Visit note: robot vacuum cleaner for a housewares chain

The customer sells to flats with hard floors and thin rugs. Many buyers are older. They want a cheap robot that vacuums and wipes in one pass, starts from one control, and can be emptied without turning it over or holding it still. It must sweep along walls on either hand and reach within 30 mm of a room corner. The wiping cloth must come off for washing.

It has to run under sofas with 90 mm clear, and turn on the spot between chair legs 380 mm apart (soft parts may bend). Empty weight is 2.0 kg at most. It picks up dust, hair, sand and the odd grain of rice, holds at least 0.9 litre, and carries 0.2 kg of dirt and water.

The rating plate will read 7.4 V, 11 W. One charge must clean a hard floor for 1.5 hours. The box will say 1,000 Pa of suction with the inlet sealed. Expect three runs a week over a two-year guarantee. It charges from the chain's own 5 V, 2 A adapter, which has a micro USB plug.

It must stop at stairs, when it meets furniture, and when it is picked up. Household appliance safety (IEC 60335) applies; the customer's laboratory will try a child's finger wherever the user can open the machine.

Volume is 60,000 a year. Factory cost should stay under 28 US dollars, packed.

The maker is a plastics moulder who also assembles small appliances. His moulds can have side slides but no unscrewing or collapsing cores. Assembly is by hand, with screwdrivers and small presses.

**Design reasoning**

### What the rooms decide

The chair legs set the plan. A square body that turns inside 380 mm has sides of 268 mm and covers 72,000 mm². A round one 322 mm across covers 81,000 mm² and has no corner to hook a leg. The wheel axle lies 7 mm behind the centre, so turning sweeps a 343 mm circle. The shut lid tops out at 78 mm.

I estimate 1.8 kg empty. With 0.2 kg of dirt and water that is 20 N, and the worst case is all of it set down on one wheel or on the caster. Three runs a week for two years make about 470 hours.

### Finding a litre under a 78 mm roof

A rear drawer is the obvious bin, but pulling it drags so light a machine along. A bin that lifts straight up by a folding handle needs no second hand.

A flat tray over the machinery gives about 33,400 mm² × 21 mm = 0.70 litre, less 0.09 for the handle's recess and the filter box. That is too little. So the tub gets a sump between the suction duct and the fan, about 175 × 73 × 36 mm, which adds 0.46 litre. Its walls taper 5 degrees, so the bin may tip as it comes out. Tub, cover and handle are PP, which suits the cover's snap hooks. A thin TPE flap shuts the inlet when the fan stops.

### Spending 11 W on air

All motors at rated load, with the electronics, draw 1.5 A, or 11 W. That leaves nothing for a powered brush roller. Two side brushes feed a plain mouth instead. They stand 194 mm apart and reach 81 mm, so they leave a 32 mm strip between them, which the 54 mm mouth covers. One brush would be cheaper but would leave one side unswept.

The aim is 2.8 l/s. Through the 54 × 8 mm mouth it rises at 6.6 m/s, and through the 48 × 7 mm port at 8.5 m/s, to carry sand and rice. Foam rings seal the bin to duct and fan. At 5 kPa on 885 mm² they push it up with 4.4 N, and ribs in the lid hold it down.

The 60 mm impeller at 14,000 rpm has a tip speed of 44 m/s. Half of ρu² is about 1,160 Pa, so 1,000 Pa is within reach. If the filters and ducts take 500 Pa, the air needs 1.4 W; at 35 % efficiency that is 2.7 mN·m, against the motor's 3. The fan stands on rubber grommets. With the bin out its eye is exposed, so a moulded guard keeps every slot to 4.5 mm.

### Wheels that follow a rug's edge

Fixed wheels lose grip when the nose rides up. Each wheel therefore sits on an arm that drops 18 mm. A spring presses the tyre down with 3.6 N at the top of the swing and 2.8 N at the bottom. The robot's weight normally holds the arm on its upper stop.

Pushing needs about 1.0 N for rolling (5 % of 20 N) and 0.9 N for the cloth (half of 1.7 N). A brushed motor gives 1.1 mN·m; through 69 to 1 at 70 % that is 0.053 N·m, or 1.6 N at each 65 mm tyre and 3.3 N for both. Speed is 70 rpm, 0.24 m/s. Stalled, 0.26 N·m puts 20 N on the last pinion's teeth: 20 / (3.8 × 0.5 × 0.245) = 43 MPa, which acetal bears for the moment until the controller cuts out. With 20 N on one tyre, the outer bronze bush takes 32 N on 6 × 8 mm, or 0.7 MPa.

The brushes need about 8 mN·m if the tips meet 0.1 N. A smaller motor through 32 to 1 gives 13 mN·m at 125 rpm.

The cost aim settles the drives. Brushless motors would each want a three-phase driver. All four gearboxes share one nylon pinion and one acetal cluster gear, so two moulds make twelve gears per robot.

### Stairs, furniture and hands

Three infrared sensors look down, one ahead of the caster and one in the track of each tyre. The bumper slides back 4 mm on two pegs against two springs, and its paddles break a left or a right light beam. When the robot is lifted, each arm drops and closes a microswitch.

### Wiping

The cloth hangs by hook-and-loop tape on a plate that floats 1.5 mm each way. Two 0.5 N springs and its own weight press it down. A fixed plate would take load off the tyres on uneven floors.

### Two cells, one adapter

Two 18650 cells in series give 7.4 V and 2.0 Ah. On a hard floor I reckon 0.8 A for the fan, 0.15 for the wheels, 0.1 for the brushes and 0.1 for the electronics. Nine tenths of the charge then lasts 1.8 / 1.15 = 1.57 hours. The 5 V adapter cannot fill 8.4 V of cells directly, so a small board at the socket steps it up.

The main board lies across the nose, with thirteen plugs along its edges and the battery's underneath. The battery and charging plugs are larger than the rest and differ in poles. The fan lead runs round the rim between posts, and each wheel lead has slack for the arm's swing.

### What the moulds ask

At 60,000 a year, moulding pays for nearly every shape. Chassis, shell, lid, bumper, wheel covers and gear cases are ABS; windows are PC; tyres are TPE, moulded on their hubs. Walls are mostly 1.6 to 2.5 mm and lean for release. Side slides form the vents, hinge eyes and most barbs. With no unscrewing cores, the screws in plastic form their own threads in plain holes. Axles are cold-headed steel, springs are coiled, and foam and cloth are die cut. Motors, cells, bushes, pins, filter and connectors are bought.

### Building and mending

Gearboxes, fan and caster are built on the bench. The impeller's shroud is welded to its blades, which screwdrivers and small presses cannot do: ask whether the maker has a welder, or buy the impeller in. Wheel modules drop into the chassis and are caught under covers; brush drives, fan and board follow from above. The shell, with lid and socket already fitted, closes with six screws from below. Then come bumper, battery, brushes, wiping plate and bin.

The user peels off the cloth and lifts out the filter. One screw frees a side brush, and two free the battery door or the mouth. Reaching a wheel motor means taking off the wiping plate, bumper and shell.

### Check against the brief

- **Height:** met, 78 mm under 90.
- **Turning:** met, 343 mm in 380.
- **Mass:** met on the estimate, 1.8 kg against 2.0.
- **Walls and corners:** corners met, with a brush on each side; the bristles stop about 21 mm short of a corner, against 30. No sensor faces a wall alongside, so following one by the bumper must be proved, or a side sensor added.
- **Bin:** met, 0.70 - 0.09 + 0.46 = 1.07 litres against 0.9.
- **One control, washable cloth:** met; one button, and the cloth peels off.
- **Emptying:** not met yet. The bin lifts out from above. At the lid's tab 18 × 104 / 246 = 7.6 N already lifts the tyres off the floor, and a catch with a 2.2 mm leaf would let go only at about 12 N. The leaf is therefore 1.6 mm thick and lets go at 12 × (1.6 / 2.2)³ = 4.6 N, while the foam rings put 2 N on it. That leaves the tyres on the floor, but the tail rises first: the wheel springs push up 111 mm behind the caster, so (18 × 104 - 2 × 3.6 × 111) / 246 = 4.4 N starts it, and less with the cloth on. By 4.6 N it is up a centimetre or more, and it drops back when the catch lets go. The cloth's 1.7 N, about 200 mm behind the caster, brings the 4.4 N down to 3.0. Thin the leaf to 1.3 mm, which lets go at 12 × (1.3 / 2.2)³ = 2.5 N, and try it with the cloth on. Test that the catch holds against the foam rings, that it lets go with the tyres still on the floor, and that the freed lid rises without the tail.
- **Payload:** met on a hard floor, 3.3 N of push against 1.9 N at full load. The drag of thin rugs has yet to be measured.
- **Rating:** met by calculation, 7.4 V and 11 W.
- **Run time:** to be tested. I expect 1.57 hours on a hard floor, but a steady 11 W would end it after 1.2. Once the cells have lost 5 % of their capacity it falls short of 1.5, and 312 charges will cost them more, so fit cells of about 2.6 Ah.
- **Suction:** to be tested, as is the pick-up of hair, sand and rice. The fan's 2.7 mN·m rests on guessed losses; if it passes 3, the motor must grow.
- **Two-year life:** to be tested, above all the fan motor's brushes.
- **Child's finger:** to be tested; 4.5 mm slots over the fan. The window behind the battery door is 46 × 22 mm and lets fingers in to the board, so cover it or show that nothing there can hurt.
- **IEC 60335:** not shown. Stalled motors, charging faults and the plastics' resistance to heat and fire must be proved too.
- **Charging:** to be tested. The charger's current, timer and temperature settings must be proved before cells are connected.
- **Stairs:** to be tested, forward and in reverse. I expect to stop in about 26 mm, and the front sensor leads the trailing caster by 33. Just after reversing, the roller points forward and the lead is only 18 mm, so at full speed it could drop over the edge. After a turn on the spot the roller stands sideways and the lead is 26 mm, no more than the stop takes. Every forward start is therefore at half speed, which stops the robot within 13 mm, for the first 80 mm. That is over ten times the caster's trail of 7.5 mm, enough to bring the roller round. Nothing watches the floor behind, so the robot backs up only in a straight line, and by at most half of what its wheel encoders have counted straight ahead since the button, a turn, a lift or an earlier backing up last set the count to zero. After a count of 100 mm it backs up 50, which is floor it has crossed even if the tyres slipped for the other 50.
- **Furniture and lifting:** to be tested; furniture is missed in reverse. The bumper's 4 mm senses a knock but hardly cushions it, and nothing senses one from behind. The same limit on backing up keeps the robot on floor where it has just met nothing, but it would not notice a chair or a foot put there since. It needs a rear bumper with its own sensor, which isn't in the model yet.
- **Cost:** not costed; price it, packed, against 28 dollars before release. Brushed motors, shared gears and the absence of a roller drive serve it.

One more weakness: the low nose and small caster will climb only about 5 mm, so a high door sill stops it.

The model below cannot show the controller's rules for starting, backing up and cutting out a stalled wheel. They must be in and tested before you release the robot, since a machine that falls downstairs can hurt someone.

design.py (build123d, millimetres) builds the pieces and their assembly, and ends with product, the parts list, where each made piece names the folder of its shop programs. Its other words: bodies: what moves as one, the first standing still; joins: how the copies of a body hold; joints: a tree, each at 0 in the pose drawn; holds_by: the pair that keeps a setting, or hand, or load; stops: copies that meet at the end of a range; couples: gears, screws, belts and cables; followers: pushed along until they touch; rolls: how it runs on the floor; springs: their two ends; cables: drawn only; order: each copy with the way it comes from, and how far; show: about six seconds of the product at work; along: threaded on before the wire is fixed; limbs: a latch, tab or flap that bends as part of its piece; yearly: how many are made in a year; spec: the ratings, loads, sizes and flows of such a product; drives: what moves each axis; tools: tool points with their payload. Part 1 of 3:

FILE: design.py
"""Robot vacuum cleaner with a lift-out bin: x to its right, y forward, z up."""
import functools
import math

from build123d import *


DRAFT, RIB_DRAFT, SHUT_DRAFT = 1, 0.6, 3  # the last where the halves of a mould shut on each other
WALL, THIN = 2, 1.6
CORNER, THIN_CORNER, RIB_CORNER = 1, 0.8, 0.5  # inside radii of the mouldings
SIDES = (1, -1)  # right, left
FAR = 200  # beyond the body

# Thread-forming screws: diameter, length, head diameter, head height
CASE_SCREW, SCREW, SMALL_SCREW, SPRING_SCREW, SWITCH_SCREW = (2.9, 9.5, 5.5, 2.4), (2.6, 8, 4.9, 2.1), (2.2, 6.5, 4.2, 1.8), (2.2, 8, 4.2, 1.8), (1.6, 10, 3, 1.3)
# Machine screws with a captive washer and a dry nylon patch (liquid thread locker cracks ABS): the screw as above, then the washer's outside and thickness
MOTOR_SCREW, WHEEL_MOTOR_SCREW, AXLE_SCREW = (2, 4, 4, 1.6, 5, 0.3), (3, 5, 5.6, 2.4, 7, 0.5), (2, 6, 4, 1.6, 5, 0.3)
PITCH = {2: 0.4, 3: 0.5}
CASE_PILOT, PILOT, SMALL_PILOT, SWITCH_PILOT = 2.3, 2.05, 1.75, 1.25
CASE_CLEAR, CLEAR, SMALL_CLEAR = 3.2, 2.9, 2.4
BOSS_D, SMALL_BOSS_D = 5.4, 4.6
WASHER, LARGE_WASHER = (2.7, 6, 0.5), (3.2, 9, 0.8)  # bore, outside, thickness
KNURL, KNURL_TEETH = 0.05, 12  # on shafts and pins that are pressed into plastic

# Top shell
BODY_R, NOSE_R, SHELL_WALL = 158, 153, 2.2
SKIRT_Z, NOSE_Z, SHOULDER_Z, DECK_Z, RING_Z, COWL_Z = 10, 20, 67.5, 71, 73, 76.5
DECK_R, COWL_R, STEP_Y = 133.6, 140, 3
WELL_X, WELL_Y, WELL_Z = 100, 58.7, 46.5
GROOVE_X, GROOVE_Y, GROOVE_Z = 101, 60.5, 61
NUB_XS = (72, 93)
POCKET_X, POCKET_Y, POCKET_Z = (104.4, 115), 42, 60
NOTCH_X, NOTCH_Z, SLOT_W, SLOT_Y = 14, 71.8, 8, (-144.6, -138.8)
VENT_Z, VENT_W, VENT_BRIDGE = -38.5, 2, 17.5  # centre of the arcs, slot width, angle of the side bridges
VENT_ARCS = ((83.5, 43), (78, 42), (72.5, 39.5), (67, 36), (61.5, 31))  # radius, half angle
LINE_Z, LINE_RISES, LINE_END, LINE_W, LINE_DEPTH = 40, (22, 18, 14), 18, 0.8, 0.25  # three fine loops round the back
USB_AT, USB_HOLE = (110, 25.5), (8.4, 3.4)  # micro USB B
LABEL = (104.2, 113.8, -12.5, 22)
LABEL_T = 0.2
BUTTON_AT, BUTTON_D, BUTTON_Z = (0, 85), 16, 77.2
LAMP_AT, LIGHT_PIPE = (0, 110), (3, 20, 3.8)  # pipe: diameter, length, head
CASE_SCREWS = [(s * x, y) for x, y in ((36, 129.5), (126, -70), (70, -128)) for s in SIDES]
JOINT_Z = 56  # where the shell's bosses meet the chassis

# Lid
HINGE_Y, HINGE_Z, LID_OPEN, LID_MOST = 77, 71.5, 90, 100
LID_R, LID_Z, LID_TOP, LID_RIB_X, LID_NOTCH = 133.3, 73.2, 78, 97.8, (69, 2.5)
LIP_R = COWL_Z - HINGE_Z
LID_Y = HINGE_Y - (LIP_R + (LID_TOP - HINGE_Z) * math.sin(math.radians(LID_MOST - 90))) / math.cos(math.radians(LID_MOST - 90))
ARM_X, ARM_CHEEK, ARM_Y, ARM_Z, ARM_THROAT_Z, EYE_R = (105, 114.4), 2, 49.5, 51.5, 63.5, 3.2
ARM_HEEL = (HINGE_Y + 9, 62)
TAB_Y, TAB_R, TAB_TAPER, TAB_Z, TAB_EYE = -142.5, 12, 48, (73.8, 77.5), (6, 3.5)  # eye: half widths at the rim and at the hook
HOOK_W, HOOK_Y, HOOK_Z, BARB, BARB_DROP = 6.6, (-140.7, -139.1), 66, 1.2, 0.7
CATCH_AT, CATCH_PEG, CATCH_ROOT, CATCH_T, CATCH_LEAF, CATCH_Z, CATCH_SEAT_Z = (20, -141), (31, -138), 16, 2, 1.6, 68.3, 66.2
HINGE_PIN, HINGE_PIN_X = (3, 28), 89.5
SADDLE_XS, CLAMP_AT, CLAMP_Z, CLAMP_T, HINGE_PAD = (93, 102.8), (97.9, 83.5), 68.5, 2.4, (6, 5, 2)  # pad: base, top, height

# Bumper, about a centre STEP_Y ahead of the body's
BUMPER_R, BUMPER_IN_R, BUMPER_WALL, BUMPER_TOP, BUMPER_END_Y = 161, 145, 2.2, 74, 10.5
WINDOW_Z, WINDOW_H, WINDOW_END, WINDOW_PROUD, WINDOW_SEAT = 41, 28, 15.5, 0.6, 1.1
BUMPER_TRAVEL = 4
STRIP_T, STRIP_IN = 2.4, (141, 7)  # inner edge: radius, centre
STRIP_R, STRIP_PIN = 157.6, (2, 3)  # pin: diameter, height
STRIP_SCREWS, STRIP_PINS = ([(s * STRIP_R * math.cos(math.radians(a)), STEP_Y + STRIP_R * math.sin(math.radians(a))) for a in angles for s in SIDES] for angles in ((26, 75), (36,)))
PEG_AT, PEG_D, GATE_X = (137.5, 53), 4, 12
RETURN_X, RETURN_Y, RETURN_Z, RETURN_SPRING = 20, 139, 16, (6, 0.4, 20)  # spring: outside, wire, fitted length
BUMP_SENSOR_AT, PADDLE, PADDLE_Z, PADDLE_LEAD = (58, 124, 20.5), (1.2, 5), 16, 1.2  # lead: from the paddle's tip to the beam
BUMP_SENSOR, BUMP_FLANGE, BUMP_SLOT, BUMP_HOLES = (11.9, 6.3, 10.8), (24.5, 3.1), 3.1, (-9.5, 9.5)  # TCST2103
BUMP_PINS, BUMP_PIN_TOP = {"anode": (-3.8, -1.27), "cathode": (-3.8, 1.27), "collector": (3.8, 1.27), "emitter": (3.8, -1.27)}, BUMP_FLANGE[1] + 3.5

# Chassis
FLOOR_Z, FLOOR_TOP, CHASSIS_R = 7.5, 10, 157.5
REBATE_R, REBATE_Z, LEDGE_Z = 140.5, 10.3, 12.5  # the strip laps under this ledge
DOOR_Z = 9  # seat of the battery door and the mouth
PACK, PACK_Y, BAY_Z = (68, 37, 19), 70.3, 30  # two 18650 cells side by side
PLUG_WINDOW, PACK_PAD, PACK_PAD_Y = (-23, 23, 66.5, 88.5), (60, 10, 3), 60
DOOR, DOOR_SCREW_X = (-44, 44, 50.2, 91.4), 40
DOOR_GATE, MOUTH_GATE, GATE_NOTCH = (25, DOOR[3]), (53, 28), 6  # a notch in the chassis clears each gate, and takes a fingernail
# The fan's 2.8 l/s pass under the mouth's lip at 7.5 m/s, and rise at 6.6 m/s in the mouth and 8.5 in the port, which carries sand and rice
MOUTH, MOUTH_Y, MOUTH_PLATE, MOUTH_SCREW_X, MOUTH_Z, MOUTH_LIP_Z = (54, 8), 32, (-53, 53, 21, 45), 48, 6.5, 4.5
# Gaskets and the bin's seal: soft polyurethane foam, 5 kPa at most when squeezed 30 %; both gaskets together push up the bin with under 5 N
PORT, PORT_Z, DUCT_WALL, GASKET_T, GASKET_W = (48, 7), 43.7, 3, 4, 4
SCRAPER_Y, SCRAPER_L, SCRAPER_T, SCRAPER_HEAD = 25, 76, 1.2, (3.6, 1.2)
SENSORS = [(0, 137, 0), (129.5, 37, 90), (-129.5, 37, 90)]  # x, y, turn: ahead of the caster, and in the track of each tyre
SENSOR, SENSOR_WALL, SENSOR_FLANGE, SENSOR_SEAT_Z = (10.2, 5.8, 7), 1.3, 0.7, 13.3  # TCRT5000
SENSOR_BOARD, SENSOR_SCREW, SENSOR_LEAD = (-6.5, 14, -4.9, 4.9), (10.8, 0), (6.8, 3.6)  # about the sensor; lead: x and pitch of its holes
SENSOR_CLIP = (2.5, 1.9)  # diameter and y of the holes for the TCRT5000's two clips
SENSOR_BOARD_Z = FLOOR_Z + SENSOR_WALL + SENSOR[2]
CASTER_Y, CASTER_WELL_D, CASTER_WELL_Z, STEM, STEM_TOP = 111, 35.5, 27, (4, 26, 7, 1), 45  # stem: diameter, length, head diameter, head height
ROLLER_D, ROLLER_W, TRAIL, ROLLER_PIN = 18, 12, 7.5, (2, 18)
MOP_R, MOP_Y, MOP_T, TAPE_T, PAD_T = 146, -56, 2, 1, 3
MOP_Z = PAD_T + TAPE_T + MOP_T  # top of the plate
MOP_FLOAT = FLOOR_Z - MOP_Z  # up and down; its weight and two springs of 0.5 N press the pad on the floor with about 1.7 N
MOP_HOOK_AT, MOP_HOOK_W, MOP_HOOK_T, MOP_CATCH_Z = (80, -90), 10, 1.4, 19
MOP_SPRINGS, MOP_SPRING = [(s * 66, -95) for s in SIDES], (6, 0.4, 22)  # off the hooks' line, so that the plate goes on one way round only
TAPE, TAPE_YS = (120, 16), (-70, -118)

# Bin
BIN_X, BIN_Y, BIN_R, COVER_T = 99, 57.7, 132.5, 1.8
SUMP, SUMP_Z, SUMP_R, SUMP_TAPER = (-90.5, 90.5, -59.5, 19.5), 10.8, 8, 5  # the taper lets the bin tip on its handle as it is lifted out
SEAL_W, SEAL_T, SEAL_GAP, COVER_LIP, BIN_GUIDE_YS = 4, 2, 1.4, 6, (-35, 15)
COVER_GUIDES, COVER_GUIDE_T = (55, -10), 1.5  # ribs in the tub that centre the cover's lip: x of those at front and back, y of those at the sides
BIN_RIM = DECK_Z - COVER_T - SEAL_GAP
# The cover's hooks: y, width, and width and height of the window. Thumbs free the rear pair
THUMB_CLIP, FRONT_CLIP, CLIP_ROOM = (-69, 14, 20, 14), (40, 6, 8, 5), 5
CLIPS, CLIP_Z = (THUMB_CLIP, FRONT_CLIP), WELL_Z + THIN + THUMB_CLIP[3]
FILTER, FILTER_Y, FILTER_Z, MESH_T, FRAME_H, FRAME_BEAD = (64, 38, 9), -102, 51, 0.3, 3.5, (20, 0.25)  # bead: length, height
FRAME_NOTCH = 12  # in both ends of the filter box
FLAP_Z, FLAP_T, FLAP_ROOT, FLAP_LIFT, FLAP_PEGS = 54, 0.8, MOUTH_Y + 6.5, 55, [(s * 15, MOUTH_Y + 10) for s in SIDES]
FLAP_STRAP = (3, 1.8)  # width and length of the two straps that it hinges on, in TPE of 60 Shore A
RECESS, RECESS_R, RECESS_Z = (-54.5, 54.5, -55.6, -17.3), 17, 61.9
HANDLE_Y, HANDLE_Z, HANDLE_X, HANDLE_L, HANDLE_T, HANDLE_BAR = -51, 66.5, 53.8, 33, 9, 7.5
HANDLE_UP, HANDLE_MOST = 78, 91
HANDLE_PIN, HANDLE_PIN_X, HANDLE_EYE = (2, 12), 46.5, 1.9  # the eyes grip the pins with about 150 N mm, and the handle's weight gives 1.3
STICK, STICK_Y, STICK_Z = (136, 9, 7.5), 66, 65.5  # the cleaning brush
STICK_TUFT, STICK_TUFTS, STICK_RESTS = (2.5, 4), [(42 + 4 * k, 0) for k in range(6)], (-45, 25)

# Gearing of wheels and brushes; z runs from the motor's face toward the output
MODULE, SHIFT, BACKLASH = 0.5, 0.3, 0.07
PINION_TEETH, CLUSTER_TEETH, WHEEL_TEETH, BRUSH_TEETH = 12, 48, 52, 24
STAGE = MODULE * (PINION_TEETH + CLUSTER_TEETH) / 2
WHEEL_REACH, BRUSH_REACH = (2 * STAGE + MODULE * (PINION_TEETH + z) / 2 for z in (WHEEL_TEETH, BRUSH_TEETH))
GEAR_W, PINION_W, OUTPUT_W, PINION_Z, CLUSTER_ZS, OUTPUT_Z = 3, 4.5, 3.8, 2.1, (2.2, 5.7), 9.4
CASE_R, CASE_H, GEAR_PIN, GEAR_PIN_Z, GEAR_PIN_SLOT = 15.6, 13.5, (2, 14), 0.5, 0.2
BUSH, TAIL_BUSH, TAIL_BUSH_Z, JOURNAL_PLAY = (6, 10, 8), (4, 7, 3), 2.2, 0.03  # bore, outside, length
AXLE_COLLAR, AXLE_TAP = (8, 12.4, 13.3), (5.5, 7)  # collar: diameter, from, to; depth of the thread and of its hole
SQUARE, SQUARE_Z, SQUARE_END = 4.5, 22.7, 29  # drives wheel or brush, so their screws carry no torque
SHAFT_D, SHAFT_L, MOTOR_BOSS_H, MOTOR_THREAD_L = 2, 8, 1.5, 3.5
# Motor frames 370, 300 and 500: can diameter, length, bearing boss, distance of the two tapped holes, their thread
WHEEL_MOTOR, BRUSH_MOTOR, FAN_MOTOR = (24.4, 30.8, 6.4, 17, 3), (24.4, 12.3, 6.2, 16, 2), (32, 19.5, 6.2, 17, 2)
FAN_MOTOR_TAIL = (8, 1.2)  # rear bearing boss

# Wheel modules
TYRE_D, TYRE_W, TYRE_Z, RIM_D, TREAD, LUGS = 65, 14, 18.5, 57, 1.5, 24
PIVOT = (105, 38, 24)  # middle of the right motor's face
ARM_RISE = math.degrees(math.asin((TYRE_D / 2 - PIVOT[2]) / WHEEL_REACH))
AXLE_Y = PIVOT[1] - WHEEL_REACH * math.cos(math.radians(ARM_RISE))
DROP = 22.5  # swing of the arm when the robot is lifted
COLLAR_D, TRUNNION_D, PIVOT_PLAY, FINGER_W, FINGER_L = 28, 8, 0.2, 6, 34  # the trunnions are greased
ANCHOR_R, ANCHOR_D, ANCHOR_ROOT = 16.8, 4.4, 7
WHEEL_BAY = [(104.3, -42), (140, -42), (140, 27.5), (122.4, 27.5), (122.4, 55), (104.3, 55)]
HOOD_Z, HOOD_T, ARCH_R, ARCH_X = TYRE_D / 2 + CASE_R, 1.8, 34.3, 120.3  # the gear case bears on the cover's roof right over the axle
HOOD_SCREWS = [(116, 62), (110, -48), (133, -48)]
SPRING_X, SPRING_POST, WHEEL_SPRING = 97.8, (-29, 36), (6.2, 0.7)  # post: y, z; spring: outside, wire, which leave eyes of 4.8
LIFT_SWITCH_AT = (109, 16.8, HOOD_Z + HOOD_T)  # at full drop the finger lays the lever flat on the switch, past any operating point

# Side brushes
BRUSH_AT, BRUSH_R, TUFT_ANGLES = (97, 84), 81, (36, 79, 216, 259)
BRUSH_MOTOR_Z, BRUSH_EARS = 35, [(STAGE, s * 20.5) for s in SIDES]
HUB_D, HUB_Z, TUFT_D, TUFT_Z, TUFT_DROOP, TUFT_ROOT = 22, 3, 3, 7.5, 10, 6

# Fan
FAN_AT, FAN_Z, SCROLL_OFFSET, SCROLL_D, OUTLET = (0, -104), 31, (3, 2), 74, (20, 42)  # outlet: width, length
IMPELLER_D, IMPELLER_Z, BLADE_H, BLADE_SEAT, DISC_T, BLADES, EYE_D = 60, 2.3, 5, 0.25, 1.2, 9, 26
DOME_R, DOME_Z, GUARD_BAR, GUARD_SPOKES = 10.4, 4.2, 1.2, 6
FAN_T, FAN_FEET, SCROLL_SCREWS = 1.5, [(-44, 16), (49, 18), (-36, -24)], [(32, 31), (-26, 31), (3, -39)]
GROMMET, GROMMET_SQUEEZE = (5, 8, 11, 1.8), 0.4  # bore, groove, flange, flange thickness
FAN_LEAD_GUIDES = [((-60, -108, 16), (-1, 0, 0)), ((-147.5, -12, 28), (0, 1, 0))]  # place and way of the lead

# Boards and switches
BOARD, BOARD_Z, BOARD_T = (-70, 70, 75, 123), 53, 1.6
BOARD_SCREWS = [(s * x, y) for x, y in ((27, 82), (13, 118)) for s in SIDES]
BOARD_RESTS, BUTTON_REST_Y = [(s * 57, 110) for s in SIDES], 90.3
USB_BOARD, USB_BOARD_Z, USB_SCREWS = (-6.5, 6.5, -46, 14), 61.4, [(0, s * 10.8) for s in SIDES]  # about the socket
USB_LEADS = (-37.5, 4.2), (-42.5, 3.6)  # y and pitch of the holes for the charging lead's power and signal cores
SWITCH, SWITCH_HOLES, LEVER_HINGE, LEVER_L, LEVER_LIFT = (12.8, 6.5, 5.8), (-3.25, 3.25), (-5.4, 5.3), 11.5, 12.5
SWITCH_PIN_PITCH = 5.08  # from the lever's hinge: common, normally open, normally closed
TACT_H, TACT_TRAVEL = 9.5, 0.25
# JST sockets: piece: series, pitch, poles, height with the plug. No lead that brings or takes power fits a socket of the controller's.
PLUG_KINDS = {"Two pole plug": ("PH", 2, 2, 8), "Sensor plug": ("PH", 2, 3, 8), "Wheel plug": ("PH", 2, 5, 8), "Lift plug": ("ZH", 1.5, 2, 5.6),
              "Charge plug": ("XH", 2.5, 5, 9.8), "Battery plug": ("XH", 2.5, 3, 9.8)}
# lead: piece, x, y, turn
SOCKETS = {"right wheel": ("Wheel plug", 65.5, 84, 90), "left wheel": ("Wheel plug", -65.5, 84, 90), "right lift": ("Lift plug", 65.5, 94.5, 90), "left lift": ("Lift plug", -65.5, 94.5, 90),
           "right brush": ("Two pole plug", 65.5, 102, 90), "left brush": ("Two pole plug", -65.5, 102, 90), "charge": ("Charge plug", 65, 114, 90), "fan": ("Two pole plug", -65.5, 114, 90),
           "right bump": ("Sensor plug", 55, 118.5, 0), "left bump": ("Sensor plug", -55, 118.5, 0), "right drop": ("Sensor plug", 45, 118.5, 0), "left drop": ("Sensor plug", -45, 118.5, 0),
           "front drop": ("Sensor plug", 0, 118.5, 0)}
BATTERY_SOCKET = ("Battery plug", 0, 79.5, 0)  # under the board, within reach from the battery door


# ---------------------------------------------------------------- sketches and features

def rect(x0, x1, y0, y1, r=0):
    with BuildSketch() as s:
        with Locations(((x0 + x1) / 2, (y0 + y1) / 2)):
            RectangleRounded(abs(x1 - x0), abs(y1 - y0), r) if r else Rectangle(abs(x1 - x0), abs(y1 - y0))
    return s.sketch


def about(at, size, grow=0, r=0):
    return rect(at[0] - size[0] / 2 - grow, at[0] + size[0] / 2 + grow, at[1] - size[1] / 2 - grow, at[1] + size[1] / 2 + grow, r)


def grown(box, by, r=0):
    return rect(box[0] - by, box[1] + by, box[2] - by, box[3] + by, r)


def discs(d, *centres):
    with BuildSketch() as s:
        with Locations(*(centres or [(0, 0)])):
            Circle(d / 2)
    return s.sketch


def rings(outside, bore, *centres):
    return discs(outside, *centres) - discs(bore, *centres)


def poly(*points):
    """A third number rounds that corner."""
    area = sum(a[0] * b[1] - a[1] * b[0] for a, b in zip(points, points[1:] + points[:1]))
    with BuildSketch() as s:
        Polygon(*[p[:2] for p in (points if area > 0 else points[::-1])], align=None)
        for x, y, r in (p for p in points if any(p[2:])):
            fillet(s.vertices().sort_by_distance((x, y, 0))[0], r)
    return s.sketch


def slot(a, b, width):
    with BuildSketch() as s:
        with Locations(((a[0] + b[0]) / 2, (a[1] + b[1]) / 2)):
            SlotCenterToCenter(math.dist(a, b), width, rotation=math.degrees(math.atan2(b[1] - a[1], b[0] - a[0])))
    return s.sketch


def widened(sketch, by):
    with BuildSketch() as s:
        add(sketch)
        offset(amount=by, kind=Kind.INTERSECTION)
    return s.sketch


def polar(r, angle):
    return r * math.cos(math.radians(angle)), r * math.sin(math.radians(angle))


def prism(sketch, start, end, draft=0, plane=Plane.XY, r=0):
    """The sketch as drawn at start, drawn out to end along the plane's normal, and narrowing on the way by draft; r rounds the edges of its end."""
    way, solids = Vector(0, 0, end - start), []
    for face in sketch.faces():
        solid = Solid.extrude(face.moved(Location((0, 0, start))), way)
        if draft:
            sides = [f for f in solid.faces() if abs(f.normal_at().Z) < 0.5]
            solid = solid.draft(sides, Plane((0, 0, start), z_dir=way), draft)
        if r:
            solid = solid.fillet(r, solid.edges().group_by(Axis.Z)[-1 if end > start else 0])
        solids.append(solid.moved(plane.location))
    return solids[0] if len(solids) == 1 else Part() + solids


def pad(sketch, start, end, draft=0, plane=Plane.XY, r=0):
    add(prism(sketch, start, end, draft, plane, r))


def pocket(sketch, start, end, draft=0, plane=Plane.XY, r=0):
    add(prism(sketch, start, end, draft, plane, r), mode=Mode.SUBTRACT)


def blend(z, r, way=1):
    """Rounds the foot of every wall that stands on the level z, upward or with way = -1 downward."""
    level = {e for f in faces().filter_by(Axis.Z) if abs(f.center().Z - z) < 1e-3 for e in f.edges()}
    fillet([e for f in faces() if way * (f.center().Z - z) > 0.1 for e in f.edges() if e in level], r)


def trim(sketch, start, end, draft=0, plane=Plane.XY):
    add(prism(sketch, start, end, draft, plane), mode=Mode.INTERSECT)


def pilots(centres, mouth, end, d=PILOT):
    """Tapered holes for thread-forming screws, with a lead-in."""
    pocket(discs(d + 0.1, *centres), mouth, end, RIB_DRAFT)
    pocket(discs(d + 0.6, *centres), mouth, mouth + math.copysign(0.3, end - mouth), 44)


def bosses(centres, root, tip, outside=BOSS_D, pilot=PILOT, depth=None):
    """Screw bosses, cored down to their root."""
    way = math.copysign(1, tip - root)
    pad(discs(outside, *centres), tip, root, -RIB_DRAFT)
    pilots(centres, tip, tip - way * depth if depth else root + way * 0.3, pilot)


def knurl(d, start, end):
    """Straight teeth on a shaft or pin."""
    pad(poly(*[polar(d / 2 + (-KNURL if k % 2 else KNURL), 180 * k / KNURL_TEETH) for k in range(2 * KNURL_TEETH)]), start, end)


def spigot(spring, at, root, tip, plane=Plane.XY):
    """A cross that the end coil of a spring grips."""
    bore = spring[0] - 2 * spring[1]
    pad((about(at, (bore + 1, THIN)) + about(at, (THIN, bore + 1))) & discs(bore + 0.08, at), root, tip, RIB_DRAFT, plane)


def turned(*profile, at=(0, 0), start=0, arc=360):
    """A profile of (radius, z) points revolved about an upright axis."""
    face = poly(*profile).face().moved(Plane.XZ.location)
    return Solid.revolve(face, arc, Axis.Z).moved(Location((*at, 0), (0, 0, start)))


def mirrored(shape):
    return [shape, shape.mirror(Plane.YZ)]


SIDE, FRONT = Plane.YZ, Plane((0, 0, 0), (-1, 0, 0), (0, 1, 0))  # sketches in (y, z) along x, and in (-x, z) along y


def ahead_of(y, draft=RIB_DRAFT):
    """All that lies ahead of y at the skirt; its back leans by draft."""
    lean = math.tan(math.radians(draft))
    return prism(poly((y + SKIRT_Z * lean, 0), (FAR, 0), (FAR, 90), (y - (90 - SKIRT_Z) * lean, 90)), -FAR, FAR, plane=SIDE)


def nose():
    """All that lies ahead of the shell's step, whose face draws both ways from the foot of the nose wall."""
    y, lean = STEP_Y + 0.4, math.tan(math.radians(RIB_DRAFT))
    return prism(poly((y - NOSE_Z * math.tan(math.radians(SHUT_DRAFT)), 0), (FAR, 0), (FAR, 90), (y - (90 - NOSE_Z) * lean, 90), (y, NOSE_Z)), -FAR, FAR, plane=SIDE)


def bin_outline(grow=0):
    return discs(2 * (BIN_R + grow)) & rect(-BIN_X - grow, BIN_X + grow, -FAR, BIN_Y + grow)


# ---------------------------------------------------------------- top shell and lid

def cowl(inset):
    """The raised front of the top, with its lip rounded about the lid's axis."""
    r = LIP_R - inset
    section = discs(2 * r, (HINGE_Y, HINGE_Z)) + poly((HINGE_Y - r, HINGE_Z), (HINGE_Y - r - 0.06, 68), (FAR, 68), (FAR, HINGE_Z + r), (HINGE_Y, HINGE_Z + r), (HINGE_Y, HINGE_Z))
    edge = COWL_R - inset / 2
    return turned((0, 68.5), (edge + 3.4, 68.5), (edge + 3.2, 71.9 - inset), (edge, COWL_Z - inset, inset), (0, COWL_Z - inset)) & prism(section, -FAR, FAR, plane=SIDE)


@functools.cache
def shell_skin():
    with BuildPart() as skin:
        add(turned((0, SKIRT_Z), (BODY_R, SKIRT_Z), (BODY_R - 1, SHOULDER_Z), (BODY_R - 4, RING_Z - 1.4), (BODY_R - 6, RING_Z - 0.8), (144, RING_Z),
                   (DECK_R + 2.4, RING_Z), (DECK_R + 1, RING_Z - 0.5), (DECK_R + 0.2, DECK_Z), (0, DECK_Z), start=90))
        # the front half steps in behind the bumper
        step = turned((0, 0), (FAR, 0), (FAR, 80), (142, 80), (143.5, 71.9), (149.5, 71.1), (NOSE_R - 0.8, 68), (NOSE_R, NOSE_Z), (0, NOSE_Z), start=-90)
        add(step & nose(), mode=Mode.SUBTRACT)
        add(cowl(0))
        pocket(bin_outline(WELL_X - BIN_X), DECK_Z, WELL_Z, DRAFT, r=THIN_CORNER)
        pocket(rect(-GROOVE_X, GROOVE_X, GROOVE_Y, HINGE_Y - LIP_R - 0.1), DECK_Z, GROOVE_Z, DRAFT, r=CORNER)
        nubs = [rect(s * x - 1.5, s * x + 1.5, WELL_Y - 2, GROOVE_Y + 2) for x in NUB_XS for s in SIDES]
        pocket(rect(-WELL_X + 2, WELL_X - 2, WELL_Y - 1, GROOVE_Y + 1) - nubs, DECK_Z, DECK_Z - 2)
        for x in STICK_RESTS:
            pad(rect(x - 0.7, x + 0.7, GROOVE_Y - 0.5, HINGE_Y - LIP_R + 0.5), GROOVE_Z, STICK_Z, RIB_DRAFT)
        pocket(poly((-NOTCH_X, -DECK_R + 3), (NOTCH_X, -DECK_R + 3), (NOTCH_X - 1, -138), (7, -148), (-7, -148), (1 - NOTCH_X, -138)), NOTCH_Z, RING_Z + 1, -40)
    return skin.part


def shell_room():
    with BuildPart() as room:
        r, z = BODY_R - SHELL_WALL, RING_Z - SHELL_WALL
        add(turned((0, 0), (r + 0.17, 0), (r - 1, SHOULDER_Z - 0.8, WALL), (r - 3, z - 1.2, WALL), (144, z), (DECK_R + 4, z), (DECK_R + 2, DECK_Z - SHELL_WALL), (0, DECK_Z - SHELL_WALL), start=90))
        r = NOSE_R - SHELL_WALL
        add(turned((r + 0.35, 0), (FAR, 0), (FAR, 80), (141, 80), (142, 69.8), (148.3, 69, WALL), (r - 0.8, 67, WALL), start=-90) & ahead_of(STEP_Y - 1.7), mode=Mode.SUBTRACT)
        add(cowl(SHELL_WALL - 0.1))
        well = prism(bin_outline(WELL_X - BIN_X + WALL), DECK_Z, WELL_Z - WALL, DRAFT)
        groove = prism(rect(-GROOVE_X - WALL, GROOVE_X + WALL, WELL_Y + 1, HINGE_Y - LIP_R + WALL - 0.1), DECK_Z, GROOVE_Z - WALL, DRAFT)
        add([well, groove], mode=Mode.SUBTRACT)
        under = lambda z: [e for e in room.edges().filter_by(GeomType.LINE) if abs(e.center().Z - z) < 1e-3 and e.center().Y < GROOVE_Y + 1 and e.length > WELL_X]
        fillet(under(DECK_Z - SHELL_WALL) + under(GROOVE_Z - WALL), CORNER)
    return room.part


def vent_slots():
    with BuildSketch() as s:
        for r, half in VENT_ARCS:
            with BuildLine(mode=Mode.PRIVATE) as line:
                CenterArc((0, VENT_Z), r, 90 - half, 2 * half)
            SlotArc(line.line.edge(), VENT_W)
        with Locations((0, VENT_Z)):
            for angle in (-VENT_BRIDGE, 0, VENT_BRIDGE):
                Rectangle(VENT_W, FAR, rotation=angle, mode=Mode.SUBTRACT)
    return s.sketch


def wall_lines():
    """Three fine grooves that loop round the back; the lower runs end at the vents."""
    layer = turned((BODY_R - LINE_DEPTH, SKIRT_Z), (BODY_R + 3, SKIRT_Z), (BODY_R + 3, SHOULDER_Z), (BODY_R - 1 - LINE_DEPTH, SHOULDER_Z))
    grooves = []
    for rise in LINE_RISES:
        for z, start, end in ((LINE_Z + rise, -90, -LINE_END), (LINE_Z - rise, -67 - (LINE_RISES[0] - rise) / 4, -LINE_END)):
            r = BODY_R - (z - SKIRT_Z) / (SHOULDER_Z - SKIRT_Z) - LINE_DEPTH
            section = (r, z - LINE_W / 2), (r + 2, z - LINE_W / 2), (r + 2, z + LINE_W / 2), (r, z + LINE_W / 2)
            if start == -90:
                grooves.append(turned(*section, start=-180 - end, arc=180 + 2 * end))
            else:
                grooves += mirrored(turned(*section, start=start, arc=end - start))
        loop = rings(2 * rise + LINE_W, 2 * rise - LINE_W, (0, LINE_Z)) & rect(0.3, FAR, 0, FAR)
        grooves += mirrored(prism(loop, BODY_R - 10, BODY_R + 2, plane=SIDE).rotate(Axis.Z, -LINE_END) & layer)
    return grooves


def make_top_shell():
    roof, deck = COWL_Z - SHELL_WALL + 0.1, DECK_Z - SHELL_WALL
    with BuildPart() as shell:
        add(shell_skin())
        add(shell_room(), mode=Mode.SUBTRACT)
        # openings of the well's floor for the sump, the duct and the fan
        pocket(grown(SUMP, 1, SUMP_R + 1) + about((0, MOUTH_Y), PORT, GASKET_W + 1.5, 5) + discs(EYE_D + 15, FAN_AT), WELL_Z - WALL, WELL_Z)
        for s in SIDES:
            x0, x1 = s * POCKET_X[0], s * POCKET_X[1]
            pad(rect(x0 - s * 3, x1 + s * THIN, POCKET_Y - THIN, HINGE_Y - LIP_R - 1), DECK_Z - 0.5, POCKET_Z, RIB_DRAFT)
            pocket(rect(x0, x1, POCKET_Y, HINGE_Y - 0.5), COWL_Z, POCKET_Z - 1, -RIB_DRAFT)
            pocket(discs(2 * EYE_R + 0.6, (HINGE_Y, HINGE_Z)) + rect(HINGE_Y - 2, HINGE_Y + EYE_R + 1, POCKET_Z, HINGE_Z + 0.5), x0, x1, plane=SIDE)
            # saddles on both sides of the gooseneck: open below, they guide the hinge pin under the press's finger, and the outer one stops it
            for x in SADDLE_XS:
                pad(rect(s * x - 1, s * x + 1, HINGE_Y - 3.6, HINGE_Y + 5), roof + 0.3, CLAMP_Z, RIB_DRAFT)
            add(prism(rect(x1 + s * 0.1, x1 + s * 2.5, HINGE_Y - 4, HINGE_Y + 4), roof + 0.3, CLAMP_Z, RIB_DRAFT) & cowl(0.5))
            seat = discs(HINGE_PIN[0] + 0.2, (HINGE_Y, HINGE_Z)) + poly((HINGE_Y - 1.6, HINGE_Z), (HINGE_Y + 1.6, HINGE_Z), (HINGE_Y + 1.7, 67), (HINGE_Y - 1.7, 67))
            pocket(seat, s * (SADDLE_XS[0] - 2), s * (HINGE_PIN_X + HINGE_PIN[1] + 0.2), plane=SIDE)
        bosses([(s * CLAMP_AT[0], CLAMP_AT[1]) for s in SIDES], roof + 0.3, CLAMP_Z, depth=6.2)
        bosses([CATCH_AT], RING_Z - 1.8, CATCH_SEAT_Z, SMALL_BOSS_D, SMALL_PILOT, 5.4)
        pad(discs(2, CATCH_PEG), RING_Z - 1.8, CATCH_Z, RIB_DRAFT)
        bosses(CASE_SCREWS[:2], roof + 0.3, JOINT_Z, 6, CASE_PILOT)
        bosses(CASE_SCREWS[2:], RING_Z - 1.8, JOINT_Z, 6, CASE_PILOT)
        bosses([(USB_AT[0] + x, USB_AT[1] + y) for x, y in USB_SCREWS], deck + 0.3, USB_BOARD_Z + BOARD_T, SMALL_BOSS_D, SMALL_PILOT)
        pocket(about(USB_AT, USB_HOLE, r=1.2), deck, DECK_Z)
        pocket(discs(BUTTON_D + 0.5, BUTTON_AT), roof, COWL_Z)
        pocket(discs(LIGHT_PIPE[0] - 0.05, LAMP_AT), roof, COWL_Z)
        pocket(rect(-SLOT_W / 2, SLOT_W / 2, *SLOT_Y), deck, RING_Z)
        pocket(vent_slots(), -BODY_R - 1, -140, plane=FRONT)
        add(wall_lines(), mode=Mode.SUBTRACT)
    return shell.part


def arm_lane(s):
    return prism(rect(s * ARM_X[0], s * ARM_X[1], 0, 100), LID_TOP, ARM_Z - 1, RIB_DRAFT)


def gooseneck():
    """An arm seen from the side. Its throat opens upward by SHUT_DRAFT."""
    root, throat, lean = LID_TOP - WALL + 0.5, ARM_THROAT_Z + 1.1, math.tan(math.radians(SHUT_DRAFT))
    front, back = (HINGE_Y - EYE_R - (HINGE_Z - throat) * lean, throat), (LID_Y - 0.05 + (root - throat) * lean, throat)
    with BuildSketch() as s:
        with BuildLine():
            Polyline((ARM_Y + 4, ARM_Z), (HINGE_Y + EYE_R - 0.3, ARM_Z), ARM_HEEL, (HINGE_Y + EYE_R, HINGE_Z))
            ThreePointArc((HINGE_Y + EYE_R, HINGE_Z), (HINGE_Y, HINGE_Z + EYE_R), (HINGE_Y - EYE_R, HINGE_Z))
            Line((HINGE_Y - EYE_R, HINGE_Z), front)
            ThreePointArc(front, ((front[0] + back[0]) / 2, ARM_THROAT_Z + 0.2), back)
            Polyline(back, (LID_Y - 0.05, root), (ARM_Y, root))
            ThreePointArc((ARM_Y, root), (ARM_Y + 1.2, ARM_THROAT_Z), (ARM_Y + 4, ARM_Z))
        make_face()
    return s.sketch


def rim_relief():
    """The lid's straight rim ends higher, and clears the cleaning brush."""
    return prism(rect(-FAR, FAR, ARM_Y + 14, FAR), DECK_Z - 1, LID_Z, SHUT_DRAFT)


def lid_tab():
    """It tapers from the rim to a round nose."""
    taper, y = math.radians(TAB_TAPER), 4 - LID_R
    tip = TAB_Y - TAB_R * (1 / math.cos(taper) - 1)
    half = (y - tip) / math.tan(taper)
    return poly((-half, y), (0, tip, TAB_R), (half, y))


def lid_outline():
    notch = poly((-LID_NOTCH[0] - 1.5, LID_Y + 1), (1 - LID_NOTCH[0], LID_Y - LID_NOTCH[1]), (LID_NOTCH[0] - 1, LID_Y - LID_NOTCH[1]), (LID_NOTCH[0] + 1.5, LID_Y + 1))
    return (discs(2 * LID_R) & rect(-FAR, FAR, -FAR, LID_Y + 0.12)) - notch


def make_lid():
    plate, outline = LID_TOP - WALL, lid_outline()
    ribs = [rect(s * LID_RIB_X - 0.7, s * LID_RIB_X + 0.7, -FAR, FAR) for s in SIDES]  # they hold the bin down on its gaskets
    eye = poly((-TAB_EYE[0], 1 - LID_R), (-TAB_EYE[1], HOOK_Y[1] + 0.3, 1), (TAB_EYE[1], HOOK_Y[1] + 0.3, 1), (TAB_EYE[0], 1 - LID_R))
    with BuildPart() as lid:
        pad(outline, DECK_Z, LID_TOP, DRAFT)
        fillet(lid.edges().group_by(Axis.Z)[-1].filter_by(GeomType.CIRCLE), 1.5)
        pocket(widened(outline, -1.8), DECK_Z, DECK_Z + 0.1, DRAFT)
        pocket(widened(outline, -1.8) - ribs, DECK_Z, plate, DRAFT, r=THIN_CORNER)
        add(rim_relief(), mode=Mode.SUBTRACT)
        for s in SIDES:
            add(prism(gooseneck(), s * (ARM_X[0] - 1), s * (ARM_X[1] + 1), plane=SIDE) & arm_lane(s))
            gap = (ARM_X[1] - ARM_X[0] - 3 * ARM_CHEEK) / 2
            for x in (ARM_X[0] + ARM_CHEEK, ARM_X[1] - ARM_CHEEK - gap):
                for y0, y1, z in ((ARM_Y - 2, LID_Y - 1.8, plate - 1.8), (LID_Y - 3, HINGE_Y, ARM_THROAT_Z - 1.8), (HINGE_Y - 1.4, ARM_HEEL[0] + 1, HINGE_Z - EYE_R)):
                    add(prism(rect(s * x, s * (x + gap), 0, 100), plate, ARM_Z - 1, -RIB_DRAFT) & prism(rect(-FAR, FAR, y0, y1), z, ARM_Z - 1, -RIB_DRAFT), mode=Mode.SUBTRACT)
        pocket(discs(HINGE_PIN[0] - 0.04, (HINGE_Y, HINGE_Z)), -FAR, FAR, plane=SIDE)  # the knurled pins are pressed in
        # looped tab with the hook
        add(prism(lid_tab(), *TAB_Z, SHUT_DRAFT, r=CORNER) - prism(eye, *TAB_Z, -DRAFT) - prism(discs(2 * LID_R - 2), DECK_Z, LID_TOP))
        back, face, root = *HOOK_Y, TAB_Z[0] + 0.5
        hook = poly((face + 0.1, root), (face, HOOK_Z), (back + 0.2, HOOK_Z), (back - BARB, CATCH_Z - BARB_DROP), (back - 0.05, CATCH_Z), (back - 0.05, root))
        add(prism(hook, -HOOK_W, HOOK_W, plane=SIDE) & prism(rect(-HOOK_W / 2, HOOK_W / 2, -FAR, 0), root, HOOK_Z - 1, DRAFT))
    return lid.part


def make_lid_catch():  # a leaf that the lid's hook pushes aside; it lets go at about 4.6 N, where 7.6 N would lift the tyres off the floor, and the gaskets put 2 N on it
    face, top = HOOK_Y[0] - 0.15, CATCH_Z + CATCH_T
    with BuildPart() as catch:
        pad(rect(-2, CATCH_AT[0], face - CATCH_LEAF, face) + discs(7.6, CATCH_AT) + slot(CATCH_AT, CATCH_PEG, 4.4), CATCH_Z, top)
        pad(discs(7.6, CATCH_AT), CATCH_Z, CATCH_SEAT_Z - THIN, DRAFT)
        pocket(discs(SMALL_BOSS_D + 0.1, CATCH_AT), CATCH_SEAT_Z, top, -DRAFT)
        pocket(discs(SMALL_CLEAR, CATCH_AT) + discs(2.1, CATCH_PEG), CATCH_SEAT_Z - THIN, top)
    return catch.part


def make_hinge_clamp():  # presses a rubber pad on the pin, which keeps the lid open
    with BuildPart() as clamp:
        pad(rect(-6, 6, HINGE_Y - CLAMP_AT[1] - 2.9, 3.5, 1.5), 0, -CLAMP_T)
        pocket(discs(CLEAR), 0, -CLAMP_T)
    return clamp.part


def make_hinge_pad():
    base, top, height = HINGE_PAD
    with BuildPart() as bumpon:
        add(turned((0, 0), (base / 2, 0), (top / 2, -height), (0, -height)))
    return bumpon.part


def make_button():
    foot, seat, r = COWL_Z - SHELL_WALL - 1.7, BOARD_Z + BOARD_T + TACT_H, BUTTON_D / 2
    with BuildPart() as button:
        with BuildSketch(Plane.XZ):
            with BuildLine():  # the hollow stem stands on the switch's plunger
                Polyline((0, BUTTON_Z - 1.6), (1.05, BUTTON_Z - 1.6), (1.2, seat), (1.93, seat), (2, seat - 1.5), (2.9, seat - 1.5), (3.05, BUTTON_Z - 1.7),
                         (r - 1.5, BUTTON_Z - 1.9), (r - 1.4, foot), (r, foot), (r - 0.06, COWL_Z - 0.1))
                ThreePointArc((r - 0.06, COWL_Z - 0.1), (r / 2 + 1, BUTTON_Z - 0.2), (2, BUTTON_Z))
                Polyline((2, BUTTON_Z), (0, BUTTON_Z), (0, BUTTON_Z - 1.6))
            make_face()
        revolve(axis=Axis.Z)
        pad(rect(-r - 2.5, r + 2.5, -3, 3, 1) - discs(BUTTON_D - 1), foot, foot + 1.2)  # ears, 0.6 under the cowl so that they never press the switch
    return button.part


def make_light_pipe():  # brings the status lamp up through the cowl
    d, length, head = LIGHT_PIPE
    with BuildPart() as pipe:
        add(turned((0, -length), (d / 2 - 0.3, -length), (d / 2, 0.6 - length), (d / 2, 0), (head / 2, 0), (head / 2 - 0.4, 0.5), (0, 0.5)))
    return pipe.part


def make_label():
    with BuildPart() as label:
        pad(rect(*LABEL, 1), 0, LABEL_T)
    return label.part


def make_cleaning_brush():
    length, width, height = STICK
    with BuildPart() as stick:
        pad(slot((width / 2 - length / 2, 0), (length / 2 - width / 2, 0), width), 0, height, 2)
        fillet(stick.edges().group_by(Axis.Z)[-1], 2)
        head = STICK_TUFTS[0][0] - 4
        pocket(slot((width / 2 - length / 2, 0), (head - 2, 0), width - 4), 0, height - 2.2, 2)
        add(Solid.make_cylinder(90, 20, Plane((length / 2 - 14, -10, height + 88.2), z_dir=(0, 1, 0))), mode=Mode.SUBTRACT)  # hollow for the thumb
        pocket(discs(STICK_TUFT[0], *STICK_TUFTS), 0, STICK_TUFT[1], RIB_DRAFT)
    return stick.part


def make_cleaning_tuft():
    with BuildPart() as tuft:
        pad(discs(STICK_TUFT[0]), GROOVE_Z + 0.3 - STICK_Z, STICK_TUFT[1])
    return tuft.part


# ---------------------------------------------------------------- bumper

def bumper_band(outer, inner, margin):
    """The window's band between two depths under the bumper's face, less a margin; its edges are bevelled for the mould."""
    half, lean = WINDOW_H / 2 - margin, 0.8 / 58
    r = lambda depth, z: BUMPER_R - (z - SKIRT_Z) * lean - depth
    edge = lambda depth, way: (r(depth, WINDOW_Z + way * half), WINDOW_Z + way * (half - 0.1 * depth))
    band = turned(edge(outer, -1), edge(outer, 1), edge(inner, 1), edge(inner, -1), start=WINDOW_END - 6, arc=192 - 2 * WINDOW_END)
    corner = rect(-FAR, 0, -FAR, FAR) - discs(2 * half + 0.6, (0, WINDOW_Z))
    return (band - mirrored(prism(corner, 150, 170, plane=SIDE).rotate(Axis.Z, WINDOW_END))).moved(Location((0, STEP_Y, 0)))


def bumper_profile():
    r, top = BUMPER_R, BUMPER_TOP
    return [(r, SKIRT_Z), (r - 0.8, 68), (r - 5.2, top - 0.8), (BUMPER_IN_R + 0.6, top), (BUMPER_IN_R, top - 0.6)]


def strip_holes():
    return discs(SMALL_PILOT, *STRIP_SCREWS) + discs(STRIP_PIN[0] + 0.2, *STRIP_PINS)


def make_bumper():
    r = BUMPER_R - BUMPER_WALL
    with BuildPart() as bumper:
        add(turned(*bumper_profile(), (BUMPER_IN_R, BUMPER_TOP - 1.7), (r - 3.9, BUMPER_TOP - 2.5, WALL), (r - 0.8, 67.1, WALL), (r, SKIRT_Z), at=(0, STEP_Y), arc=180))
        trim(rect(-FAR, FAR, BUMPER_END_Y, FAR), 0, 90)
        add(bumper_band(-1, WINDOW_SEAT, 0), mode=Mode.SUBTRACT)
        add(bumper_band(0, BUMPER_WALL + 1, 3), mode=Mode.SUBTRACT)
        inside = turned((0, SKIRT_Z), (BUMPER_R - 1, SKIRT_Z), (BUMPER_R - 1.3, 25), (0, 25), at=(0, STEP_Y))
        for x, y in STRIP_SCREWS + STRIP_PINS:
            add(prism(rect(-x - 2.4, -x + 2.4, SKIRT_Z - 1, SKIRT_Z + 6), y - 2.2, y + 16, -DRAFT, FRONT) & inside)
        pocket(strip_holes(), SKIRT_Z, SKIRT_Z + 7)
        seat = RETURN_Y + RETURN_SPRING[2]
        for s in SIDES:  # spring seats, and the paddles that break the sensors' beams
            add(prism(discs(6.6, (s * RETURN_X, RETURN_Z)), seat, FAR, -DRAFT, FRONT) & inside)
            spigot(RETURN_SPRING, (s * RETURN_X, RETURN_Z), seat, seat - 8, FRONT)
            add(prism(about((s * BUMP_SENSOR_AT[0], PADDLE_Z), PADDLE), BUMP_SENSOR_AT[1] + PADDLE_LEAD, 160, -RIB_DRAFT, FRONT) & inside)
    return bumper.part


def make_bumper_window():
    with BuildPart() as window:
        add(bumper_band(-WINDOW_PROUD, WINDOW_SEAT, 0.15))
    return window.part


def make_bumper_strip():
    low = SKIRT_Z - STRIP_T
    with BuildPart() as strip:
        pad((discs(2 * BUMPER_R - 0.6, (0, STEP_Y)) - discs(2 * STRIP_IN[0], (0, STRIP_IN[1]))) & rect(-FAR, FAR, BUMPER_END_Y, FAR), SKIRT_Z, low, 2)
        pad(discs(PEG_D, *[(s * PEG_AT[0], PEG_AT[1]) for s in SIDES]), SKIRT_Z, LEDGE_Z + 0.4)
        pad(discs(STRIP_PIN[0], *STRIP_PINS), SKIRT_Z, SKIRT_Z + STRIP_PIN[1], 3)  # they hold the bumper against its springs until it is screwed
        pocket(discs(SMALL_CLEAR, *STRIP_SCREWS), low, SKIRT_Z)
        pocket(discs(4.5, *STRIP_SCREWS), low, low + 0.9)
        pocket(rect(GATE_X - 5, GATE_X + 5, STEP_Y + BUMPER_R - 4, FAR), SKIRT_Z - 0.3, SKIRT_Z)  # clears the bumper's gate
    return strip.part


def coil(spring, length):
    pad(rings(spring[0], spring[0] - 2 * spring[1]), 0, length)


def make_return_spring():
    with BuildPart() as spring:
        coil(RETURN_SPRING, RETURN_SPRING[2])
    return spring.part


# ---------------------------------------------------------------- chassis and what it carries underneath

def duct(grow, z0, z1):
    with BuildPart() as way:
        with BuildSketch(Plane.XY.offset(z0)):
            add(about((0, MOUTH_Y), MOUTH, grow, 3 + grow))
        with BuildSketch(Plane.XY.offset(z1)):
            add(about((0, MOUTH_Y), PORT, grow, 3 + grow))
        loft(ruled=True)
    return way.part


def wheel_bay(s, grow=0):
    return widened(poly(*[(s * x, y) for x, y in WHEEL_BAY]), grow) if grow else poly(*[(s * x, y) for x, y in WHEEL_BAY])


def trunnion_seats(s):
    pocket(discs(COLLAR_D + PIVOT_PLAY, PIVOT[1:]), s * (PIVOT[0] - 4.5), s * PIVOT[0], plane=SIDE)
    pocket(discs(TRUNNION_D + PIVOT_PLAY, PIVOT[1:]), s * (WHEEL_BAY[3][0] - 1), s * (WHEEL_BAY[3][0] + 3), plane=SIDE)


def sensor_seat(place, grow, r):
    x, y, turn = place
    return about((x, y), SENSOR[1::-1] if turn else SENSOR, grow, r)


def rebate():
    """The room under the nose for the bumper's strip; it opens into the wheel bays."""
    y, x = STEP_Y + 0.8, WHEEL_BAY[1][0]
    return rect(-FAR, FAR, y, FAR) - (discs(2 * REBATE_R, (0, STEP_Y)) & rect(1 - x, x - 1, -FAR, FAR))

def make_chassis():
    caster, top = (0, CASTER_Y), FLOOR_TOP
    brushes = [(s * BRUSH_AT[0], BRUSH_AT[1]) for s in SIDES]
    gear_seat = BRUSH_MOTOR_Z - CASE_H - THIN
    with BuildPart() as chassis:
        add(turned((0, FLOOR_Z), (CHASSIS_R - 0.6, FLOOR_Z), (CHASSIS_R, top), (0, top)))
        # the main walls, blended into the floor: bays of the sump, the battery and the wheels, collars of the brushes and wells of the case screws
        pad(grown(SUMP, 1 + THIN, SUMP_R + 1 + THIN), WELL_Z - WALL - 0.2, top, -RIB_DRAFT)
        pad(about((0, PACK_Y), PACK, 0.8 + WALL, 3), top, BAY_Z + WALL, DRAFT)
        pad(discs(HUB_D + 2 + 2 * THIN, *brushes), gear_seat, top, -RIB_DRAFT)
        pad(discs(7 + 2 * THIN, *CASE_SCREWS), JOINT_Z, top, -DRAFT)
        for s in SIDES:
            pad(wheel_bay(s, HOOD_T), PIVOT[2], top, -DRAFT)
        blend(top, THIN_CORNER)
        r = BODY_R - SHELL_WALL - 0.3
        add(turned((r - THIN - THIN_CORNER, top), (r, top), (r - 0.2, top + 3), (r - THIN + 0.1, top + 3), (r - THIN, top + THIN_CORNER), start=181, arc=178))  # locates the shell
        # nose: a ledge over the bumper's strip, and the wall that the shell stands on
        front = rect(-FAR, FAR, STEP_Y + 0.8, FAR)
        pad((discs(2 * NOSE_R - 1) - discs(2 * REBATE_R - 2 * WALL, (0, STEP_Y))) & front, top, LEDGE_Z)
        wall = (NOSE_R - 4, REBATE_Z), (NOSE_R, REBATE_Z), (NOSE_R - 0.15, NOSE_Z), (NOSE_R - 1.95, NOSE_Z), (NOSE_R - 2.1, LEDGE_Z, CORNER), (NOSE_R - 4, LEDGE_Z)
        add(turned(*wall) & ahead_of(STEP_Y + 0.8, -RIB_DRAFT))
        pocket(rebate(), FLOOR_Z, REBATE_Z)
        for s in SIDES:
            pocket(slot((s * PEG_AT[0], PEG_AT[1] - 0.2), (s * PEG_AT[0], PEG_AT[1] - BUMPER_TRAVEL + 0.2), PEG_D + 0.4), REBATE_Z, LEDGE_Z)
            pad(rect(s * RETURN_X - 5.4, s * RETURN_X + 5.4, RETURN_Y - 1.8, FAR) & discs(2 * NOSE_R - 2), LEDGE_Z, NOSE_Z - 0.5, RIB_DRAFT)
            pad(rect(s * RETURN_X - 5.4, s * RETURN_X + 5.4, RETURN_Y - 1.8, REBATE_R), top, LEDGE_Z)
            channel = (3.5, RETURN_Y), (3.5, NOSE_R - 6), (4.3, NOSE_R - 2), (4.3, FAR)  # its mouth leads the spring in
            pocket(poly(*[(s * RETURN_X + x, y) for x, y in channel], *[(s * RETURN_X - x, y) for x, y in channel[::-1]]), LEDGE_Z + 0.2, NOSE_Z + 1, -RIB_DRAFT)
            pocket(rect(s * (BUMP_SENSOR_AT[0] - 3), s * (BUMP_SENSOR_AT[0] + 3), BUMP_SENSOR_AT[1] + 6, FAR), LEDGE_Z + 0.2, NOSE_Z + 1, -DRAFT)
        bosses([(s * BUMP_SENSOR_AT[0] + x, BUMP_SENSOR_AT[1]) for s in SIDES for x in BUMP_HOLES], top, BUMP_SENSOR_AT[2], 6, CASE_PILOT, 7.5)
        # bay of the bin's sump
        pocket(grown(SUMP, 1, SUMP_R + 1), WELL_Z - WALL - 0.2, top, RIB_DRAFT, r=THIN_CORNER)
        # wheel bays with the lower halves of the arms' bearings, and the springs' posts
        for s in SIDES:
            pocket(wheel_bay(s), PIVOT[2], FLOOR_Z, -DRAFT)
            trunnion_seats(s)
            pad(about((s * SPRING_X, SPRING_POST[0]), (10.6, 10)), PIVOT[2] - 1, top, -DRAFT)
            pocket(about((s * SPRING_X, SPRING_POST[0]), (7.4, 6.8), r=1), PIVOT[2] - 1 - WALL, FLOOR_Z, -DRAFT)
        posts = [(s * SPRING_X, SPRING_POST[0]) for s in SIDES]
        pad(discs(7, *posts), SPRING_POST[1] - 4, PIVOT[2] - 1, -DRAFT)
        pocket(discs(3.8, *posts), PIVOT[2] - 1 - WALL, SPRING_POST[1] - 7.5, DRAFT)
        bosses(posts, SPRING_POST[1] - 4, SPRING_POST[1] + 3, ANCHOR_D, SMALL_PILOT, 8.5)
        bosses([(s * x, y) for x, y in HOOD_SCREWS for s in SIDES], top, PIVOT[2])
        # suction duct, battery bay and caster well
        add(duct(DUCT_WALL, DOOR_Z, PORT_Z))
        pad(discs(CASTER_WELL_D + 2 * WALL, caster), top, CASTER_WELL_Z + WALL, DRAFT)
        pad(about((0, CASTER_Y - CASTER_WELL_D / 2 - 1), (14, 4)), top, CASTER_WELL_Z + WALL, DRAFT)  # closes the slit between bay and well
        pad(discs(STEM[0] + 3.6, caster), STEM_TOP - 0.3, CASTER_WELL_Z, -DRAFT)
        pad(discs(BOSS_D, *[(s * x, y) for x, y in ((DOOR_SCREW_X, PACK_Y - 10), (MOUTH_SCREW_X, MOUTH_Y)) for s in SIDES]), top + 7, top, -RIB_DRAFT)
        add(duct(0, DOOR_Z, PORT_Z), mode=Mode.SUBTRACT)
        pocket(about((0, PACK_Y), PACK, 0.8, 1.4), DOOR_Z, BAY_Z, DRAFT, r=THIN_CORNER)
        pocket(rect(*PLUG_WINDOW, 3), BAY_Z, BAY_Z + WALL)  # two fingers pass it beside the battery's plug
        pocket(discs(CASTER_WELL_D, caster), FLOOR_Z, CASTER_WELL_Z, DRAFT, r=THIN_CORNER)
        pocket(discs(STEM[0] + 0.15, caster), CASTER_WELL_Z, STEM_TOP)
        pocket(discs(STEM[0] + 0.8, caster), STEM_TOP - 0.3, STEM_TOP - 0.65, 44)
        pocket(grown(DOOR, 0.2, 3) + grown(MOUTH_PLATE, 0.2, 3) + discs(GATE_NOTCH, DOOR_GATE, MOUTH_GATE), FLOOR_Z, DOOR_Z)
        pocket(discs(PILOT, *[(s * x, y) for x, y in ((DOOR_SCREW_X, PACK_Y - 10), (MOUTH_SCREW_X, MOUTH_Y)) for s in SIDES]), DOOR_Z, top + 7)
        # collars and bosses of the brush drives, seats of the drop sensors
        pocket(discs(HUB_D + 2, *brushes), gear_seat, FLOOR_Z, -RIB_DRAFT)
        bosses([(s * (BRUSH_AT[0] - BRUSH_REACH + x), BRUSH_AT[1] + y) for x, y in BRUSH_EARS for s in SIDES], top, gear_seat)
        for place in SENSORS:
            pad(sensor_seat(place, SENSOR_WALL + THIN, 2), top, SENSOR_SEAT_Z, DRAFT)
            pocket(sensor_seat(place, SENSOR_WALL, 1), SENSOR_SEAT_Z, FLOOR_Z, RIB_DRAFT)
        bosses([tuple((place * at(*SENSOR_SCREW)).position)[:2] for place in SENSOR_PLACES], top, SENSOR_BOARD_Z, SMALL_BOSS_D, SMALL_PILOT)
        # posts of the fan, its lead and the main board
        feet = [(FAN_AT[0] + x, FAN_AT[1] + y) for x, y in FAN_FEET]
        for foot in feet:
            pad(about(foot, (GROMMET[2], 1.4)) + about(foot, (1.4, GROMMET[2])), FAN_Z - GROMMET[3], top, -RIB_DRAFT)
        bosses(feet, top, FAN_Z + FAN_T + GROMMET[3] - GROMMET_SQUEEZE, 5.2, depth=21)
        pocket(discs(FAN_MOTOR_TAIL[0] + 8, FAN_AT), top, top - 0.9, 45)  # keeps the motor clear of the floor
        for (x, y, z), way in FAN_LEAD_GUIDES:
            pad(discs(2.4, *[(x + 2.8 * s * way[1], y + 2.8 * s * way[0]) for s in SIDES]), z + 3, top, -RIB_DRAFT)
        bosses(BOARD_SCREWS[:2], BAY_Z + WALL, BOARD_Z)
        bosses(BOARD_SCREWS[2:], CASTER_WELL_Z + WALL, BOARD_Z, depth=21)
        pad(about((BUTTON_AT[0], BUTTON_REST_Y), (10, 1.2)), BOARD_Z, BAY_Z + WALL, -RIB_DRAFT)
        for rest in BOARD_RESTS:
            pad(about(rest, (6, 1.2)) + about(rest, (1.2, 6)), BOARD_Z, top, -RIB_DRAFT)
        # wells of the case screws
        pocket(discs(7, *CASE_SCREWS), JOINT_Z - WALL, FLOOR_Z, -DRAFT)
        pocket(discs(CASE_CLEAR, *CASE_SCREWS), JOINT_Z - WALL, JOINT_Z)
        # spring wells, slots and catches of the mop plate
        pad(discs(MOP_SPRING[0] + 0.8 + 2 * THIN, *MOP_SPRINGS), MOP_Z + MOP_SPRING[2] + THIN, top, -DRAFT)
        pocket(discs(MOP_SPRING[0] + 0.8, *MOP_SPRINGS), MOP_Z + MOP_SPRING[2], FLOOR_Z, -DRAFT)
        pocket(discs(MOP_SPRING[0] + 3, *MOP_SPRINGS), FLOOR_Z, FLOOR_Z + 0.8, 45)
        for s in SIDES:
            x, y = MOP_HOOK_AT
            pad(rect(s * (x + 0.1), s * (x + 1.9), y - MOP_HOOK_W / 2 - 2, y + MOP_HOOK_W / 2 + 2), MOP_CATCH_Z, top, -RIB_DRAFT)
            pocket(rect(s * (x - 3), s * (x + 0.1), y - MOP_HOOK_W / 2 - 0.3, y + MOP_HOOK_W / 2 + 0.3), MOP_CATCH_Z, FLOOR_Z, RIB_DRAFT)
    return chassis.part


def make_battery_door():
    with BuildPart() as door:
        pad(rect(*DOOR, 3), FLOOR_Z, DOOR_Z)
        pocket(discs(CLEAR, *[(s * DOOR_SCREW_X, PACK_Y - 10) for s in SIDES]), FLOOR_Z, DOOR_Z)
    return door.part


def make_battery():
    length, width, height = PACK
    with BuildPart() as pack:
        pad(slot((height / 2 - width / 2, height / 2), (width / 2 - height / 2, height / 2), height), -length / 2, length / 2, plane=SIDE)
        fillet(pack.faces().filter_by(Axis.X).edges(), 1)
    return pack.part


def make_battery_pad():
    with BuildPart() as foam:
        pad(about((0, 0), PACK_PAD, r=2), 0, PACK_PAD[2])
    return foam.part
